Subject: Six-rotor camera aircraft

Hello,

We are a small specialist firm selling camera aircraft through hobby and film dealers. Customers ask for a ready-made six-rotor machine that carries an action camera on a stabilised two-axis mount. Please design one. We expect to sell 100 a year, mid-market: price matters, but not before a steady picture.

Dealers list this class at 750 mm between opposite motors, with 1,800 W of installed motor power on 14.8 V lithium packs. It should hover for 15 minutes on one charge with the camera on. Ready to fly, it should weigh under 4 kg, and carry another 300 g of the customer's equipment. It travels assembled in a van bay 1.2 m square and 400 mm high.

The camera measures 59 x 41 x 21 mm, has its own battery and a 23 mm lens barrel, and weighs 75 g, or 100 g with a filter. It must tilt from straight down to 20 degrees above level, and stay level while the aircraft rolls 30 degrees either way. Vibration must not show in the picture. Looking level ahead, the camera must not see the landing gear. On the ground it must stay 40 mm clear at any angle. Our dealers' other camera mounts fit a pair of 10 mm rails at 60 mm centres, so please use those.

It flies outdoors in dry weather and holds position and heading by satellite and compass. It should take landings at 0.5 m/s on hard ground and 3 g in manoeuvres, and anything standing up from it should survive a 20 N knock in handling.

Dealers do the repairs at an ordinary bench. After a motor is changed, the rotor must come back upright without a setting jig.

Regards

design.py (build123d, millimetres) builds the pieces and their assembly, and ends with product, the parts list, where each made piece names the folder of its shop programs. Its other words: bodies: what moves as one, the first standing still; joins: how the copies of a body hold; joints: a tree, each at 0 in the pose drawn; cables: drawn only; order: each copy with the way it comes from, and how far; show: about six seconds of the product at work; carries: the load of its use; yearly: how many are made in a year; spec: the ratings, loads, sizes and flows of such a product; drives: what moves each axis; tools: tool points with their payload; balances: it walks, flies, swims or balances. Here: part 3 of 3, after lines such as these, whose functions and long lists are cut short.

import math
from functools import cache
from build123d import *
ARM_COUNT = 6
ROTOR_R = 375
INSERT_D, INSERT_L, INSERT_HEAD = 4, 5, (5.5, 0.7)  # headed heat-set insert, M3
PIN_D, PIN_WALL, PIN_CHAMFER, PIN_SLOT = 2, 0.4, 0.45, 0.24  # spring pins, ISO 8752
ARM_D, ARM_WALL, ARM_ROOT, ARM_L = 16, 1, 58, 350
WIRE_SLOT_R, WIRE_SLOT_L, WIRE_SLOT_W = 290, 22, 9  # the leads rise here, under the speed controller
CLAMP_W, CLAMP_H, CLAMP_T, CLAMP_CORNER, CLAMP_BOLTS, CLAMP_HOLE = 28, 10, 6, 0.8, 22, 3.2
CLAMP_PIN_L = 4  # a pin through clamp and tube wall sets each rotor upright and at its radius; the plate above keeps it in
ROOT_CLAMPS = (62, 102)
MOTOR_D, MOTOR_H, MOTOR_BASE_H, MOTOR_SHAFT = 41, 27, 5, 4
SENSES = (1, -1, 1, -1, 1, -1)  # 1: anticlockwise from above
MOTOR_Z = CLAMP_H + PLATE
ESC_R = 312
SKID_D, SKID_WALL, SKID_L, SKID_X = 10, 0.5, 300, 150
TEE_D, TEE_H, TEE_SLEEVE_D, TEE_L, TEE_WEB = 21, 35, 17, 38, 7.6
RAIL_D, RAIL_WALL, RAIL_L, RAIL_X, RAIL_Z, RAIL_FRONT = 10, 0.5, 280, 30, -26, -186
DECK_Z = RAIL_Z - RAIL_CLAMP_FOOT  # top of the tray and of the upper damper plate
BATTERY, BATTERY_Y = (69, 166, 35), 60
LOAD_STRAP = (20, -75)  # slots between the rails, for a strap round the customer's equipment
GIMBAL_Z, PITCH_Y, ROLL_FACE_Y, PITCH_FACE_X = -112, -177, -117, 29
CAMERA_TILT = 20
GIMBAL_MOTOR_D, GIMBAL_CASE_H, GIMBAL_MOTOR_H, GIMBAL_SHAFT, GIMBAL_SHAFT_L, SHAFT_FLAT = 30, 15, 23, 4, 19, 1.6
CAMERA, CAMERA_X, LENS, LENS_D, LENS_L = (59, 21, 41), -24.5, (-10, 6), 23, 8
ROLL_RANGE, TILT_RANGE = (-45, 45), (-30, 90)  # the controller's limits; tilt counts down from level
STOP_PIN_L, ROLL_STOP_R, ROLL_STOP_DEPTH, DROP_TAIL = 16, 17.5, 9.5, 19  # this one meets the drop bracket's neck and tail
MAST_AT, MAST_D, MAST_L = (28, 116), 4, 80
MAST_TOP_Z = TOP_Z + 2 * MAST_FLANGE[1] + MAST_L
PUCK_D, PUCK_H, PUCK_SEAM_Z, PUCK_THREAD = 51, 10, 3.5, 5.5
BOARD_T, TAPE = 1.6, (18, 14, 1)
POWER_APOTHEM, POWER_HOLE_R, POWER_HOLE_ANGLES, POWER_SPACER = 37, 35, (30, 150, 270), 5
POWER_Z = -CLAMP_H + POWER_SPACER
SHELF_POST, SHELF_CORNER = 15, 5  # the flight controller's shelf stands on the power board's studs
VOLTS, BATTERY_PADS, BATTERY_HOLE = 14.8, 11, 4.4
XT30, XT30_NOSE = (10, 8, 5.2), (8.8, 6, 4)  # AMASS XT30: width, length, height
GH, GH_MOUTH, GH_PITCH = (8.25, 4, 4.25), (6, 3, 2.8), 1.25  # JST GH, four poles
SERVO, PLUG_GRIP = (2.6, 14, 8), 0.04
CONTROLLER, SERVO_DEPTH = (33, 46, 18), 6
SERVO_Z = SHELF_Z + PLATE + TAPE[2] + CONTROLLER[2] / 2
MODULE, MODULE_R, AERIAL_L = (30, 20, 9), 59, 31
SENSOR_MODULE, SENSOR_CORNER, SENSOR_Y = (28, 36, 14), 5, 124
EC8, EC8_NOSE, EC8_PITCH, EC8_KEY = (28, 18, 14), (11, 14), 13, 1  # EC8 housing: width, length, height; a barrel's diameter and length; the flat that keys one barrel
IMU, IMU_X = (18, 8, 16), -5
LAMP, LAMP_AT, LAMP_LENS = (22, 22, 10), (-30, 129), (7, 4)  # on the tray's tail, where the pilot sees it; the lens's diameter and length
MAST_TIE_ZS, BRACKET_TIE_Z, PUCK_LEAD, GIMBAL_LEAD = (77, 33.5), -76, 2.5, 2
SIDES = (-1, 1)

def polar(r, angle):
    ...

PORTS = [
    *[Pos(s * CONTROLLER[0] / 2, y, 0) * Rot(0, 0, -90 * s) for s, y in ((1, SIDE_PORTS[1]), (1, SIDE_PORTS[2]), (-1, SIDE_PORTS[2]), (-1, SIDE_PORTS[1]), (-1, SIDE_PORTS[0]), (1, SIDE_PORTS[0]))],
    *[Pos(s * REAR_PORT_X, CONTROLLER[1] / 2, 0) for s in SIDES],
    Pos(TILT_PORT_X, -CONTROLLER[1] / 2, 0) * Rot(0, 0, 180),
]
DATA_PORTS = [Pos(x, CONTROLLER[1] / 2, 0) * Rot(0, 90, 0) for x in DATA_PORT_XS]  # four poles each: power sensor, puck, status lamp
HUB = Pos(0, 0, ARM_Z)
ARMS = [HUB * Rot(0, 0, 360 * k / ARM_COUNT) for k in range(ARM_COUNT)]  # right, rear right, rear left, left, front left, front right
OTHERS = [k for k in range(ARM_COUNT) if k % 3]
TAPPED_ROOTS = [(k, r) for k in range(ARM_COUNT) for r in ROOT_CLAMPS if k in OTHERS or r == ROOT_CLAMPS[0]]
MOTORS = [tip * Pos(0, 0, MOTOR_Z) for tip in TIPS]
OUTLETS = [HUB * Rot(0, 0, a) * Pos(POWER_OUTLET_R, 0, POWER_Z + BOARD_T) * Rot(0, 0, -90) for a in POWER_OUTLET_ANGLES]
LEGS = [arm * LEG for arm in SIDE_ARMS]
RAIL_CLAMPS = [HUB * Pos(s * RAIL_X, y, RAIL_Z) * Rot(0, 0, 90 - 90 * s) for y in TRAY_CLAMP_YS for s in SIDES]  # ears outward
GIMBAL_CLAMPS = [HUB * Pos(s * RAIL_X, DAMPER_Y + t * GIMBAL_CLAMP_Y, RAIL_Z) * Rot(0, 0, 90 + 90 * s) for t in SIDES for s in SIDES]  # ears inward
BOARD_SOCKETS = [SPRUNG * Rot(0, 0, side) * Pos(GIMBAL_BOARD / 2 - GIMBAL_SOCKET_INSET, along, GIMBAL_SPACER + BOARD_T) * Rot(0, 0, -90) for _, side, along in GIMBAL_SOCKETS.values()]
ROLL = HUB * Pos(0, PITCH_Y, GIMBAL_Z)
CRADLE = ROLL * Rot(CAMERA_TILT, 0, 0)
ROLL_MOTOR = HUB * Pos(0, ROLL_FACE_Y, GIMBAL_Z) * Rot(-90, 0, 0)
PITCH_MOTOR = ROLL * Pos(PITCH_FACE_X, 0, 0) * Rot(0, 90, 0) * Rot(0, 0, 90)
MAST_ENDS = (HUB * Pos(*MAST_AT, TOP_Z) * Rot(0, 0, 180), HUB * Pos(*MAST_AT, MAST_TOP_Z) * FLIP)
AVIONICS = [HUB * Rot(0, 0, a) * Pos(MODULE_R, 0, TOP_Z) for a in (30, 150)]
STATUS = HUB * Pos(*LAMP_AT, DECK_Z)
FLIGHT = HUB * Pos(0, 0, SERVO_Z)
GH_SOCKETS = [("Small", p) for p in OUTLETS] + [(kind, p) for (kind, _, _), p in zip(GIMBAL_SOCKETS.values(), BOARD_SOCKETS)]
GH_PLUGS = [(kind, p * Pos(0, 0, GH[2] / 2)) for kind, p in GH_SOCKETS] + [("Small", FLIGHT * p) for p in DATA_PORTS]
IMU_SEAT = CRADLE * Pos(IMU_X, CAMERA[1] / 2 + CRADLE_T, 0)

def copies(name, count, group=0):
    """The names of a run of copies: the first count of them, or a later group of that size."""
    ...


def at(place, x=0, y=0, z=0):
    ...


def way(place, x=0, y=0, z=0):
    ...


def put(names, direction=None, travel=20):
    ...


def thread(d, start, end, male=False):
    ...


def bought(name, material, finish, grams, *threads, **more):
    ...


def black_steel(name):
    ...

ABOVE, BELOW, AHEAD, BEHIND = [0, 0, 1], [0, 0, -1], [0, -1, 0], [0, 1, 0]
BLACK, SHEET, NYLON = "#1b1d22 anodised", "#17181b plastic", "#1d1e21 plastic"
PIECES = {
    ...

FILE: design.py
    "Damper": bought("gimbal damper ball, 17 across and 13 between the plates, for 8 mm holes in 2 mm plate", "silicone", "black rubber", 1.5, flexible=True),
    "Rail grommet": bought("silicone rail ring for a 14 mm hole, 10 mm tube, 6 mm wall", "silicone", "black rubber", 1.3, flexible=True),
    "Hub grommet": bought("rubber grommet for a 30 mm hole, 30 x 24, 2.5 mm panel", "rubber", "black rubber", 4.39, flexible=True),
    "Sensor tie": bought("cable tie 3.6 x 140, nylon, 180 N", "PA6", NYLON, 0.5, flexible=True),
    **{name: bought("cable tie 2.5 x 100, nylon, 80 N", "PA6", NYLON, 0.2, flexible=True) for name in ("Mast tie", "Mast foot tie", "Bracket tie")},
    "Cup washer": bought("aluminium cup washer M3, anodised", "aluminium", "#a8262b anodised", 0.2),
    "Hub spacer": bought("aluminium round spacer M3 x 20, threaded, outside 6", "aluminium", BLACK, 1.21, thread(3, (0, 0, 0), (0, 0, 2 * CLAMP_H))),
    **{name: bought(f"hexagon standoff M3 x {length}, female-female, 5.5 across flats, brass", "brass", "brass", grams, thread(3, (0, 0, 0), (0, 0, length)))
       for name, length, grams in (("Power board spacer", POWER_SPACER, 0.88), ("Shelf post", SHELF_POST, 2.64))},
    "Gimbal board spacer": bought("round spacer M2 x 3, bore 2.2, outside 4, nylon", "PA6", "white plastic", 0.03),
    "Dome insert": {"bought": "INSERT M3x4"},
    **{name: bought("headed heat-set insert M3 x 5.7, knurled, for a 4 mm hole, brass", "brass", "brass", 0.35, thread(3, (0, 0, INSERT_HEAD[1]), (0, 0, -INSERT_L)))
       for name in ("Leg mount insert", "Rail clamp insert", "Gimbal clamp insert")},
    **{name: bought(f"slotted spring pin ISO 8752 {PIN_D} x {length}, heavy duty, 2.82 kN", "spring steel", "oiled spring steel", grams, flexible=True)
       for name, length, grams in (("Clamp pin", CLAMP_PIN_L, 0.06), ("Roll stop pin", STOP_PIN_L, 0.24), ("Tilt stop pin", STOP_PIN_L, 0.24))},
    # Near the compass the screws are non-magnetic
    **{name: {"bought": size, "finish": "stainless steel"} for name, size in (("Puck screw", "ISO7380 M3x8"), ("Mast set screw", "ISO4026 M3x3"))},
    "Tip screw": {"bought": "ISO4762 M3x20", "finish": "stainless steel"},
    "Adapter screw": {"bought": "ISO4762 M2.5x6"},
    "Lens clamp screw": black_steel("ISO4762 M2.5x12"),
    "Gimbal board screw": black_steel("ISO4762 M2x10"),
    "Gimbal board nut": black_steel("ISO10511 M2"),
    **{name: black_steel(f"ISO7380 M3x{length}") for name, length in (
        ("Spacer screw", 8), ("Hub bolt", 30), ("Leg mount bolt", 35), ("Leg mount screw", 30), ("Dome screw", 6), ("Power board screw", 14), ("Shelf screw", 6), ("Motor screw", 6), ("Pinch screw", 18),
        ("Tee screw", 14), ("Hanger screw", 6), ("Rail clamp bolt", 20), ("Gimbal clamp screw", 8), ("Gimbal pinch screw", 14), ("Mast screw", 10), ("Bracket screw", 8), ("Gimbal motor screw", 6))},
    **{name: black_steel(f"ISO4026 M3x{length}") for name, length in (("Roll set screw", 6), ("Pitch set screw", 4))},
    **{name: black_steel("ISO10511 M3") for name in ("Hub nut", "Leg mount nut", "Pinch nut", "Tee nut")},
    **{name: black_steel("ISO7089 M3") for name in ("Leg mount washer", "Pinch washer", "Tee washer", "Gimbal pinch washer")},
}


def handed(k):
    """A rotor's adapter, propeller and nut."""
    names = ("Prop adapter", "Propeller", "Bullet nut") if SENSES[k] > 0 else ("Left-hand adapter", "Pusher propeller", "Left-hand bullet nut")
    return [f"{name}-{k // 2 + 1}" for name in names]


def root_clamps(k):
    return [f"Root clamp-{TAPPED_ROOTS.index((k, r)) + 1}" if (k, r) in TAPPED_ROOTS else f"Side root clamp-{k // 3 + 1}" for r in ROOT_CLAMPS]


def tip_clamps(k):
    return copies("Tip clamp", 2, k) if k < 4 else copies("Front tip clamp", 2, k - 4)


def gimbal_motor(k):
    return [f"Gimbal motor {part}-{k + 1}" for part in ("case", "stator", "cap")] + copies("Gimbal motor bearing", 2, k)


def gh_copies(part, places):
    """The names of GH sockets or plugs, in the order of their places."""
    kinds = [kind for kind, _ in places]
    return [f"{kind} {part}-{kinds[:k + 1].count(kind)}" for k, kind in enumerate(kinds)]


GH_SOCKET_COPIES, GH_PLUG_COPIES = gh_copies("socket", GH_SOCKETS), gh_copies("plug", GH_PLUGS)
CAMERA_PARTS = ["Camera body-1", "Camera front-1", "Camera lens-1"]
STOP_PINS = ["Roll stop pin-1", *copies("Tilt stop pin", 2)]
BODIES = {
    "frame": ["Lower plate-1"],
    **{f"rotor {k + 1}": [f"Motor bell-{k + 1}", *handed(k), *copies("Adapter screw", 3, k), f"Prop washer-{k + 1}"] for k in range(ARM_COUNT)},
    "roll link": ["Roll arm-1", "Roll set screw-1", *STOP_PINS, "Gimbal motor rotor-1", *gimbal_motor(1), *copies("Gimbal motor screw", 4, 1)],
    "pitch link": ["Cradle-1", "Pitch set screw-1", "Gimbal motor rotor-2", "Motion sensor-1", "Foam tape-7", *CAMERA_PARTS, "Lens clamp-1", *copies("Lens clamp screw", 2)],
}

TAPED = [("Controller shelf-1", "Flight controller-1")] * 2 + [("Top plate-1", "Regulator-1"), ("Top plate-1", "Radio receiver-1"), ("Battery tray-1", "Power sensor-1"), ("Battery tray-1", "Status lamp-1"), ("Cradle-1", "Motion sensor-1")]
JOINS = [
    *[[name, f"Arm-{k + 1}", "clamp"] for k in range(ARM_COUNT) for name in root_clamps(k) + tip_clamps(k)],
    *[[pin, held, "press"] for k in range(ARM_COUNT) for pin, name in zip(copies("Clamp pin", 4, k), root_clamps(k) + tip_clamps(k)) for held in (name, f"Arm-{k + 1}")],
    *[[name, "Roll arm-1", "press"] for name in STOP_PINS],
    *[[f"Arm cap-{k + 1}", f"Arm-{k + 1}", "press"] for k in range(ARM_COUNT)],
    *[[f"Binding tape-{k + 1}", f"{held}-{k + 1}", "glue"] for k in range(ARM_COUNT) for held in ("Arm", "Speed controller wrap")],
    *[[name, "Power board-1", "solder"] for name in copies("Arm socket", ARM_COUNT) + copies("Small socket", 2)],
    *[[name, "Gimbal board-1", "solder"] for name in GH_SOCKET_COPIES[2:]],
    *[[f"Arm plug-{k + 1}", f"Arm socket-{k + 1}", "press"] for k in range(ARM_COUNT)],
    *[[*pair, "press"] for pair in zip(GH_PLUG_COPIES, GH_SOCKET_COPIES)],
    *[[name, "Flight controller-1", "press"] for name in copies("Servo plug", len(PORTS)) + GH_PLUG_COPIES[7:]],
    ["Battery plug-1", "Power sensor-1", "press"],
    *[[f"Foam tape-{k + 1}", name, "glue"] for k, pair in enumerate(TAPED) for name in pair],
    ["Dome-1", "Dome ring-1", "glue"],
    ["Camera lens-1", "Camera front-1", "glue"],  # screwed in and cemented by the camera's maker
    *[[name, "Dome ring-1", "press"] for name in copies("Dome insert", 4)],
    *[[name, f"{host}-{k + 1}", "press"] for host, count, each in (("Leg mount", 2, 2), ("Rail clamp", len(RAIL_CLAMPS), 1), ("Gimbal clamp", len(GIMBAL_CLAMPS), 2))
      for k in range(count) for name in copies(f"{host} insert", each, k)],
    ["Hub grommet-1", "Lower plate-1", "snap"],
    *[[f"Leg mount-{k + 1}", f"Leg-{k + 1}", "clamp"] for k in range(2)],
    *[[f"Tee-{k + 1}", f"{held}-{k + 1}", "clamp"] for k in range(2) for held in ("Leg", "Skid")],
    *[[name, f"Skid-{k + 1}", "press"] for k in range(2) for name in copies("Skid cap", 2, k)],

    *[[f"Rail grommet-{k + 1}", f"Rail hanger-{k + 1}", "snap"] for k in range(4)],
    *[[f"Rail grommet-{k + 1}", f"Rail-{k // 2 + 1}", "press"] for k in range(4)],
    *[[f"{name}-{k + 1}", f"Rail-{k % 2 + 1}", "clamp"] for name, places in (("Rail clamp", RAIL_CLAMPS), ("Gimbal clamp", GIMBAL_CLAMPS)) for k in range(len(places))],
    *[[name, "Battery tray-1", "glue"] for name in copies("Battery pad", 2)],
    *[[name, held, "tie"] for name in copies("Battery strap", 2) for held in ("Battery-1", "Battery tray-1")],  # closed by hook and loop
    *[[f"{tie} tie-1", f"{held}-1", "tie"] for tie, held in (("Sensor", "Power sensor"), ("Sensor", "Battery tray"), ("Bracket", "Drop bracket"), ("Mast", "Mast"), ("Mast foot", "Mast"))],
    *[[name, plate, "snap"] for name in copies("Damper", 4) for plate in ("Upper damper plate-1", "Lower damper plate-1")],
]


def arm_steps(k):
    n = k + 1
    return [
        {"group": f"motor {n}", "steps": [
            put([f"Motor base-{n}", f"Motor stator-{n}", *copies("Motor bearing", 2, k), f"Motor bell-{n}"]),
            put(f"Motor plate-{n}", BELOW),
            put(copies("Motor screw", 4, k), BELOW),
            put(handed(k)[0], ABOVE),
            put(copies("Adapter screw", 3, k), ABOVE, 40),
        ]},
        {"group": f"arm {n}", "steps": [
            put(f"Arm-{n}"),
            *[put(name, way(ARMS[k], x=-1), 50) for name in root_clamps(k)[::-1]],
            *[put(name, way(ARMS[k], x=1), 65) for name in tip_clamps(k)],
            put(copies("Clamp pin", 4, k), ABOVE),
            put(f"@motor {n}", ABOVE),
            put(copies("Cup washer", 4, k), ABOVE, 40),
            put(copies("Tip screw", 4, k), ABOVE, 60),
            put([f"Speed controller wrap-{n}", f"Speed controller board-{n}"], ABOVE, 40),
            {"put": [f"Binding tape-{n}"], "in_place": "wound"},
            put(f"Arm cap-{n}", way(ARMS[k], x=1)),
        ]},
    ]


def star_steps(k):
    """Each arm is bolted to the top plate before the next is taken up."""
    bolts = copies("Hub bolt", 4, OTHERS.index(k)) if k in OTHERS else copies("Leg mount bolt", 2, k // 3)
    return [put(f"@arm {k + 1}", BELOW, 40), put(bolts, ABOVE, 40)]


def insert_steps(host, k, *sides):
    """A sintered piece gets its inserts, each from its own side."""
    inserts = copies(f"{host} insert", len(sides), k)
    return {"group": f"{host.lower()} {k + 1}", "steps": [put(f"{host}-{k + 1}"), *[put(name, side) for name, side in zip(inserts, sides)]]}


def leg_steps(k):
    n, place = k + 1, LEGS[k]
    return [
        {"group": f"leg {n}", "steps": [
            put(f"Tee-{n}"),
            put(f"Skid-{n}", way(place, y=1), SKID_L / 2 + TEE_L),
            put(f"Leg-{n}", way(place, z=1), 35),
            *[put(copies("Tee washer", 4, group), way(place, x=s)) for group, s in ((k, 1), (k + 2, -1))],
            put(copies("Tee screw", 4, k), way(place, x=1)),
            put(copies("Tee nut", 4, k), way(place, x=-1)),
            *[put(name, way(place, y=s)) for name, s in zip(copies("Skid cap", 2, k), SIDES)],
        ]},
        put(f"@leg {n}", way(place, z=-1), 50),
        *[put(copies("Pinch washer", 2, group), way(place, y=s), 12) for group, s in ((k, -1), (k + 2, 1))],
        put(copies("Pinch screw", 2, k), way(place, y=-1), 25),
        put(copies("Pinch nut", 2, k), way(place, y=1), 12),
    ]


def small_plug_steps(which):
    return [put(name, way(place, y=1), 8) for name, (_, place) in zip(GH_PLUG_COPIES, GH_PLUGS)][which]


# Every steel screw without a lock nut goes in with a thread locker that spares plastics, which is no step here
ORDER = [
    put("Lower plate-1"),
    put("Hub grommet-1", ABOVE),
    *[step for k in range(4) for step in ({"group": f"hanger {k + 1}", "steps": [put(f"Rail hanger-{k + 1}"), put(f"Rail grommet-{k + 1}", AHEAD)]}, put(f"@hanger {k + 1}", BELOW))],
    put(copies("Hanger screw", 8), ABOVE),
    put(copies("Power board spacer", 3), ABOVE),
    put(copies("Power board screw", 3), BELOW),
    put(copies("Hub spacer", 8), ABOVE),
    put(copies("Spacer screw", 14)[ARM_COUNT:], BELOW),
    *[step for k in range(ARM_COUNT) for step in arm_steps(k)],
    {"group": "star", "steps": [put("Top plate-1"), *[step for k in range(ARM_COUNT) for step in star_steps(k)]]},
    put("@star", ABOVE, 40),
    put(copies("Spacer screw", ARM_COUNT), ABOVE),
    put(copies("Hub nut", 16), BELOW, 30),
    *[step for k in range(2) for step in (insert_steps("Leg mount", k, ABOVE, ABOVE), put(f"@leg mount {k + 1}", BELOW), put(copies("Leg mount screw", 2, k), ABOVE, 40))],
    put(copies("Leg mount washer", 4), BELOW, 50),
    put(copies("Leg mount nut", 4), BELOW, 50),
    *leg_steps(0),
    *leg_steps(1),
    {"group": "power board", "steps": [put("Power board-1"), put(copies("Arm socket", ARM_COUNT) + copies("Small socket", 2), ABOVE)]},
    put("@power board", ABOVE, 30),
    put(copies("Shelf post", 3), ABOVE),
    *[put(f"Arm plug-{k + 1}", way(arm, x=1), 8) for k, arm in enumerate(ARMS)],
    *[{"put": [f"Small plug-{k + 1}"], "path": [[23 * v for v in way(place, y=1)], [0, 0, 30]]} for k, place in enumerate(OUTLETS)],  # through the top plate's windows
    *[insert_steps("Rail clamp", k, ABOVE) for k in range(len(RAIL_CLAMPS))],
    {"group": "tray", "steps": [
        put("Battery tray-1"),
        put(copies("Battery pad", 2), BELOW),
        put(["Foam tape-5", "Foam tape-6"], ABOVE),
        put(["Status lamp-1", "Status lamp lens-1"], ABOVE),
        *[put(f"@rail clamp {k + 1}", ABOVE) for k in range(len(RAIL_CLAMPS))],
    ]},
    put("@tray", BELOW, 60),
    put(copies("Rail", 2), AHEAD, RAIL_L + 20),
    put(copies("Rail clamp bolt", len(RAIL_CLAMPS)), BELOW, 25),
    {"put": ["Power sensor-1"], "path": [[0, 0, 3], [0, 45, 0]]},
    {"put": ["Sensor tie-1"], "in_place": "tied"},
    put("Controller shelf-1", ABOVE),
    put(copies("Shelf screw", 3), ABOVE),
    put(copies("Foam tape", 4), ABOVE),
    put(["Flight controller-1", "Regulator-1", "Radio receiver-1"], ABOVE, 30),
    *[put(f"Servo plug-{k + 1}", way(FLIGHT * place, y=1), 8) for k, place in enumerate(PORTS)],
    *small_plug_steps(slice(7, None)),
    put("Mast socket-1", ABOVE),
    put(copies("Mast screw", 2), ABOVE),
    put("Mast-1", ABOVE),
    {"group": "puck", "steps": [put("Satellite puck-1"), put("Mast socket-2", BELOW), put(copies("Puck screw", 2), BELOW)]},
    put("@puck", ABOVE),
    put(copies("Mast set screw", 2), BEHIND),
    {"put": ["Mast tie-1", "Mast foot tie-1"], "in_place": "tied"},
    {"group": "gimbal board", "steps": [put("Gimbal board-1"), put(GH_SOCKET_COPIES[2:], ABOVE)]},
    {"group": "roll link", "steps": [
        put("Roll arm-1"),
        put("Roll stop pin-1", BEHIND),
        put(copies("Tilt stop pin", 2), [1, 0, 0]),
        put([*gimbal_motor(1), "Gimbal motor rotor-2"], [1, 0, 0], 30),
        put(copies("Gimbal motor screw", 4, 1), [-1, 0, 0]),
        put("Cradle-1", [-1, 0, 0], 60),
        put("Pitch set screw-1", way(CRADLE, y=-1)),
        put("Foam tape-7", way(CRADLE, y=1), 8),
        put("Motion sensor-1", way(CRADLE, y=1), 8),
        put(CAMERA_PARTS, way(CRADLE, y=-1), 30),
        put("Lens clamp-1", way(CRADLE, y=-1)),
        put(copies("Lens clamp screw", 2), way(CRADLE, y=-1)),
    ]},
    *[insert_steps("Gimbal clamp", k, BELOW, ABOVE) for k in range(len(GIMBAL_CLAMPS))],
    {"group": "upper damper plate", "steps": [
        put("Upper damper plate-1"),
        *[step for k in range(len(GIMBAL_CLAMPS)) for step in (put(f"@gimbal clamp {k + 1}", ABOVE), put(f"Gimbal clamp screw-{k + 1}", BELOW))],
    ]},
    {"group": "gimbal", "steps": [
        put("Drop bracket-1"),
        put([*gimbal_motor(0), "Gimbal motor rotor-1"], BEHIND, 30),
        put(copies("Gimbal motor screw", 4), AHEAD),
        put("Lower damper plate-1", ABOVE),
        put(copies("Bracket screw", 2), ABOVE),
        put(copies("Gimbal board spacer", 4), ABOVE),
        put("@gimbal board", ABOVE),
        put(copies("Gimbal board screw", 4), ABOVE),
        put(copies("Gimbal board nut", 4), BELOW),
        *small_plug_steps(slice(2, 7)),
        put(copies("Damper", 4), ABOVE),
        put("@upper damper plate", ABOVE),
        put("@roll link", AHEAD, 60),
        put("Roll set screw-1", [-1, 0, 0]),
        {"put": ["Bracket tie-1"], "in_place": "tied"},
    ]},
    put("@gimbal", AHEAD, 120),
    put(copies("Gimbal pinch washer", len(GIMBAL_CLAMPS)), ABOVE),
    put(copies("Gimbal pinch screw", len(GIMBAL_CLAMPS)), ABOVE),
    {"group": "dome", "steps": [put("Dome ring-1"), put(copies("Dome insert", 4), ABOVE), put("Dome-1", ABOVE, 50)]},
    {"put": ["@dome"], "path": [[0, 0, 30], [0, -200, 0]]},  # lifts clear of the avionics, and leaves ahead of the puck
    put(copies("Dome screw", 4), BELOW, 40),
    put([handed(k)[1] for k in range(ARM_COUNT)], ABOVE, 30),
    put(copies("Prop washer", ARM_COUNT), ABOVE),
    put([handed(k)[2] for k in range(ARM_COUNT)], ABOVE),
    put("Battery-1", BELOW, 60),
    {"put": copies("Battery strap", 2), "in_place": "threaded"},
    put("Battery plug-1", BEHIND),
]


def lead(d, colour, *points):
    """A cable through points (x, y, z), each with its direction after it where that matters. A place, or a body and a place, among them holds for the points that follow."""
    body, place, spots = "frame", HUB, []
    for p in points:
        if isinstance(p, Location):
            place = p
        elif isinstance(p[0], str):
            body, place = p
        else:
            spots.append((body, Vector(at(place, *p[:3])), way(place, *p[3:]) if len(p) > 3 else None))
    through = []
    for k, (body, here, heading) in enumerate(spots):
        heading = heading or [round(v, 5) for v in ((here - spots[k - 1][1]).normalized() + (spots[k + 1][1] - here).normalized()).normalized()]
        through.append([body, list(here), heading])
    return {"d": d, "finish": f"{colour} rubber", "through": through}


def bend(x, y, z, angles, sense=1):
    """Points and directions of a battery lead on an arc about an axis along x."""
    return [(x, y + polar(LOOP_R, a)[0], z + polar(LOOP_R, a)[1], 0, *polar(sense, a + 90)) for a in angles]


def arm_leads(k):
    plug, board, level = POWER_APOTHEM + XT30[1], ARM_D / 2 + 4, POWER_Z + BOARD_T + XT30[2] / 2
    rise = lambda y, z: [(WIRE_SLOT_R - 60, y, z, 1, 0, 0), (WIRE_SLOT_R - 16, y, z, 1, 0, 0), (WIRE_SLOT_R + 7, y, board, 1, 0, 1.2)]
    port = FLIGHT * PORTS[k]
    hand = 1 if k in (1, 4) else -1
    down = [(38, 0, SERVO_Z - 7)] if k % 3 == 0 else [(30, -15 * hand, SERVO_Z - 1), (42, -3 * hand, 13)]
    return [
        *[lead(2.6, colour, ARMS[k], (plug, y, level, 1, 0, 0), (ARM_ROOT + 20, y, level, 1, 0, 0), *rise(y, level)) for y, colour in ((-2.6, "red"), (2.6, "black"))],
        lead(1.6, "white", port, (0, SERVO[1] - SERVO_DEPTH, 0, 0, 1, 0), ARMS[k], *down, (ARM_ROOT - 1, 0, 3, 1, 0, -0.1), (ARM_ROOT + 20, 0, 2.5, 1, 0, 0), *rise(0, 2.5)),
        *[lead(3.5, colour, ARMS[k], (ESC_R + 22, y, board + BOARD_T + 1.7, 1, 0, 0), (ROTOR_R - math.sqrt((MOTOR_D / 2) ** 2 - y * y), y, MOTOR_Z + 3, 1, 0, 0)) for y, colour in ((-3.6, "black"), (0, "red"), (3.6, "black"))],
    ]


SERVO_END, GH_END = SERVO[1] - SERVO_DEPTH, 2.5
into_port = lambda k, z=0: (FLIGHT * PORTS[k], (0, SERVO_END, z, 0, -1, 0))
into_data_port = lambda k: (FLIGHT * DATA_PORTS[k], (0, GH_END, 0, 0, -1, 0))
tied = lambda x, y, z: [(x, y, z + s * 2, 0, 0, -1) for s in (1, -1)]
from_socket = lambda place, x=0: (place, (x, GH_END, GH[2] / 2, 0, 1, 0))
into_socket = lambda place, x=0: (place, (x, GH_END, GH[2] / 2, 0, -1, 0))
SENSOR_Z = DECK_Z + TAPE[2] + SENSOR_MODULE[2] / 2
PLUG_END_Y, BATTERY_END_Y = SENSOR_Y + SENSOR_MODULE[1] / 2 + EC8[1], BATTERY_Y + BATTERY[1] / 2
LOOP_R = 18

# 14.8 V (16.8 V when charged), 23 A in hover: battery with its protection, EC8, power sensor, two 10 AWG leads, power board. Pulling the EC8 cuts every drive.
#   The flight controller reads the power sensor and holds the pack to 90 A; that is 15 A an arm, the XT30's rating, and 91 N of thrust.
#   The EC8, good for 170 A, also bears the 122 A that the six motors would draw without that limit.
# 14.8 V, 19.5 A at most in one arm: 25 A fuse, XT30 (minus on pole 1, plus on pole 2), two 16 AWG leads, 30 A speed controller, three soldered phase leads, rotor motor.
#   Each speed controller's current limit is set to 19.5 A, so neither a charged pack nor a dragging motor takes motor or plug past its peak.
# 5 V, 3 A: 2 A fuse on the battery's side, regulator, flight controller, which feeds the radio receiver, the puck, the power sensor and the status lamp by their own leads.
#   The lamp and its buzzer tell the pilot of arming, satellite fix, compass faults and a low battery.
# 12 V, 1.5 A: 2 A fuse, step-down on the power board, gimbal board, whose two bridges drive the roll and pitch motors and whose 5 V feeds the motion sensor.
#   Its JST GH sockets have four poles for the supply, three for each motor, five for the sensor and six for the tilt input.
# Signals: the flight controller has one lead to each speed controller and one to the gimbal's tilt input. The pilot disarms by radio.
# Signal leads, but for the receiver's, and the gimbal motors' leads have two to five cores and are drawn as one; each lead from a small outlet is two cores
# An arm's three leads share a braided sleeve, which guards them at the tube's end and at its slot; they are drawn bare
# The pitch motor's and the motion sensor's leads hang in free loops; their points on the roll link are no fixings
CABLES = [
    *[lead(5, colour, (x, BATTERY_END_Y, SENSOR_Z - 2 * LOOP_R, 0, 1, 0), *bend(x, PLUG_END_Y + 2, SENSOR_Z - LOOP_R, range(-90, 91, 45)), (x, PLUG_END_Y, SENSOR_Z, 0, -1, 0))
      for x, colour in ((EC8_PITCH / 2, "red"), (-EC8_PITCH / 2, "black"))],
    *[lead(5, colour, (x, SENSOR_Y - SENSOR_MODULE[1] / 2, SENSOR_Z, 0, -1, 0), *bend(x, LOOP_R, SENSOR_Z + LOOP_R, (270, 225, 180), -1), (x, 0, POWER_Z, 0, 0, 1))
      for x, colour in ((BATTERY_PADS / 2, "red"), (-BATTERY_PADS / 2, "black"))],
    *[cable for k in range(ARM_COUNT) for cable in arm_leads(k)],
    *[lead(1.4, colour, *from_socket(OUTLETS[0], x), HUB, (3 + x, 56, 3), (6 + x, 63, 13), (19, 60 - x, 21), AVIONICS[0], (6 - x, MODULE[1] / 2, 6, 0, -1, 0)) for x, colour in ((1.5, "red"), (-1.5, "black"))],
    *[lead(1.4, colour, AVIONICS[0], (-9, MODULE[1] / 2, 5 + z / 2, 0, 1, 0), HUB, (21, 45, 22 + z), *into_port(7, z)) for z, colour in ((-2.5, "black"), (0, "red"))],
    *[lead(1.2, colour, AVIONICS[1], (-9, -MODULE[1] / 2, 5 + z / 2, 0, -1, 0), HUB, (-21, 45, 22 + z), *into_port(6, z)) for z, colour in ((-2.5, "black"), (0, "red"), (2.5, "white"))],
    lead(1.6, "white", (-9.5, SENSOR_Y - SENSOR_MODULE[1] / 2, SENSOR_Z + 3, 0, -1, 0), (-6, 76, -22), (-3, 64, -11), (-2.5, 61, 10), (-1, 47, 22), *into_data_port(0)),
    lead(PUCK_LEAD, "black", (MAST_AT[0] - 22, MAST_AT[1] - 12, MAST_TOP_Z + PUCK_SEAM_Z, -1, 0, -0.3), (-1, 106, 97.5), (2, 110, 90), (11, 115, 87.5), (19, 119, 87), (25.5, 119.5, 84.5),
         *[p for z in MAST_TIE_ZS for p in tied(MAST_AT[0], MAST_AT[1] + (MAST_D + PUCK_LEAD) / 2, z)],
         (28, 126, 20.5, 0, 1, -0.9), (28, 134, 7, 0, 0, -1), (28, 125, -2, 0, -1, 0), (27, 110, -2), (14, 90, -1), (5, 74, 1), (1, 67, 11), (1.5, 58, 20), *into_data_port(1)),
    lead(1.6, "black", STATUS, (8, -LAMP[1] / 2, TAPE[2] + LAMP[2] / 2, 0, -1, 0), HUB, (-18, 100, -27), (-12, 78, -22), (-6.5, 66, -11), (-6, 62, 10), (-5.5, 47, 22), *into_data_port(2)),
    *[lead(1.4, colour, *from_socket(OUTLETS[1], x), HUB, (-49 - x, -29 + x, -5), (-57 - x, -37, -19), (-65 - x, -70, -22), (-64 - x, -105, -25 - x), (-53, -123, -35 - x), (-45 + x, -137, -43 - x), (-40 + x, -157 + x, -44), *into_socket(BOARD_SOCKETS[0], x))
      for x, colour in ((1.5, "red"), (-1.5, "black"))],
    lead(1.6, "orange", FLIGHT * PORTS[8], (0, SERVO_END, 0, 0, 1, 0), HUB, (14, -42, 23), (38, -38, 21), (53, -31, 10), (53, -31, -12), (42, -36, -18), (24, -38, -17.5), (14, -44, -30), (14, -60, -43), (14, -110, -43),
         (15, -140, -41), (24, -153, -41.5), (36, -154, -40), (41, -155, -30), (43, -163, -24), (46, -170, -32), (39, -167, -43), *into_socket(BOARD_SOCKETS[1])),
    lead(GIMBAL_LEAD, "black", *from_socket(BOARD_SOCKETS[2]), HUB, (-5, -120, -44.5), (-5, -110, -55), *tied(-6, ROLL_FACE_Y + GIMBAL_LEAD / 2, BRACKET_TIE_Z), (0, -110, GIMBAL_Z + GIMBAL_MOTOR_D / 2, 0, 0, -1)),
    lead(GIMBAL_LEAD, "black", *from_socket(BOARD_SOCKETS[3]), HUB, (10, -124, -45), (24, -112, -46), (42, -110, -44), (56, -123, -42), (61, -146, -43), (56, -168, -47), (43, -173, -60),
         ("roll link", ROLL), (PITCH_FACE_X + 3, 3, 30), (PITCH_FACE_X + 3, 0, GIMBAL_MOTOR_D / 2 - 0.3, 0, 0, -1)),
    lead(1.6, "white", *from_socket(BOARD_SOCKETS[4]), HUB, (7, -198, -43), (8, -202, -36), (8, -194, -30), (5, -178, -31), (0, -160, -28), (-11, -148, -28), (-15, -134, -29), (-18, -120, -36), (-14, -112, -54),
         *tied(-8, ROLL_FACE_Y + GIMBAL_LEAD / 2, BRACKET_TIE_Z), (-21, -116, -97), ("roll link", ROLL), (-27, 50, -5), (-19, 38, -5), ("pitch link", IMU_SEAT), (0, TAPE[2] + IMU[1], 0, 0, -1, 0)),
]

product = {
    "name": "Camera hexacopter",
    "yearly": 100,
    "pieces": PIECES,
    "bodies": BODIES,
    "joins": JOINS,
    "joints": [
        *[{"name": f"rotor {k + 1}", "type": "hinge", "on": "frame", "moves": f"rotor {k + 1}", "at": at(MOTORS[k], z=MOTOR_H / 2), "axis": [0, 0, SENSES[k]]} for k in range(ARM_COUNT)],
        {"name": "roll", "type": "hinge", "on": "frame", "moves": "roll link", "at": at(ROLL_MOTOR, z=GIMBAL_CASE_H / 2), "axis": [0, 1, 0], "range": list(ROLL_RANGE)},
        {"name": "pitch", "type": "hinge", "on": "roll link", "moves": "pitch link", "at": at(PITCH_MOTOR, z=GIMBAL_CASE_H / 2), "axis": [1, 0, 0], "range": [limit - CAMERA_TILT for limit in TILT_RANGE]},
    ],
    # Rotors: 0.0159 N m an ampere, 14 A for good and 20 A at most. The propeller takes 0.09 N m in hover at 4000 rpm, and 0.31 N m for 18 N at 7400 rpm, where the current limit holds it.
    # Gimbal: 0.084 N m an ampere, 0.35 A and 0.6 A, against 0.003 N m of unbalance. Its ranges are the controller's limits; the stop pins stand 10 and 5 degrees outside them.
    "drives": [
        *[{"joint": f"rotor {n}", "by": [f"Motor stator-{n}", f"Motor bell-{n}"], "rated": 0.22, "peak": 0.31, "speed": 44400, "brake": False} for n in range(1, ARM_COUNT + 1)],
        *[{"joint": joint, "by": [f"Gimbal motor stator-{n}", f"Gimbal motor rotor-{n}"], "rated": 0.03, "peak": 0.05, "speed": 200, "brake": False} for n, joint in ((1, "roll"), (2, "pitch"))],
    ],
    "tools": [
        {"on": "Camera lens-1", "at": at(CRADLE, LENS[0], -CAMERA[1] / 2 - LENS_L, LENS[1]), "payload_kg": 0.025},  # a filter, which brings the camera to 100 g
        {"on": "Battery tray-1", "at": at(HUB, 0, LOAD_STRAP[1], DECK_Z), "payload_kg": 0.3},  # beside the 0.3 kg of gimbal and camera
    ],
    "balances": True,
    "cables": CABLES,
    "order": ORDER,
    "show": [
        {"move": {**{f"rotor {n}": 1080 * (step + 1) for n in range(1, ARM_COUNT + 1)}, "pitch": pitch, "roll": roll}, "seconds": 1.2, "steady": True}
        for step, (pitch, roll) in enumerate(((-45, 0), (70, 0), (0, 35), (-20, -35), (0, 0)))
    ],
    "carries": [{"on": root_clamps(0) + root_clamps(3), "newtons": 260}],  # a landing at 0.5 m/s on the springing skids, on top of the aircraft's weight
    "spec": {
        "grams": 3000,
        "volts": VOLTS, "watts": 1800, "run_hours": 0.25,
        "loads": [
            {"on": "Motor plate-1", "newtons": 18, "way": ABOVE, "at": at(MOTORS[0])},  # one rotor's full thrust
            {"on": "Battery tray-1", "newtons": 22, "way": BELOW, "at": at(HUB, 0, BATTERY_Y, DECK_Z)},  # the battery at 3 g
            {"on": "Mast socket-2", "newtons": 20, "way": BEHIND, "at": at(MAST_ENDS[1])},  # a knock on the puck
        ],
    },
}
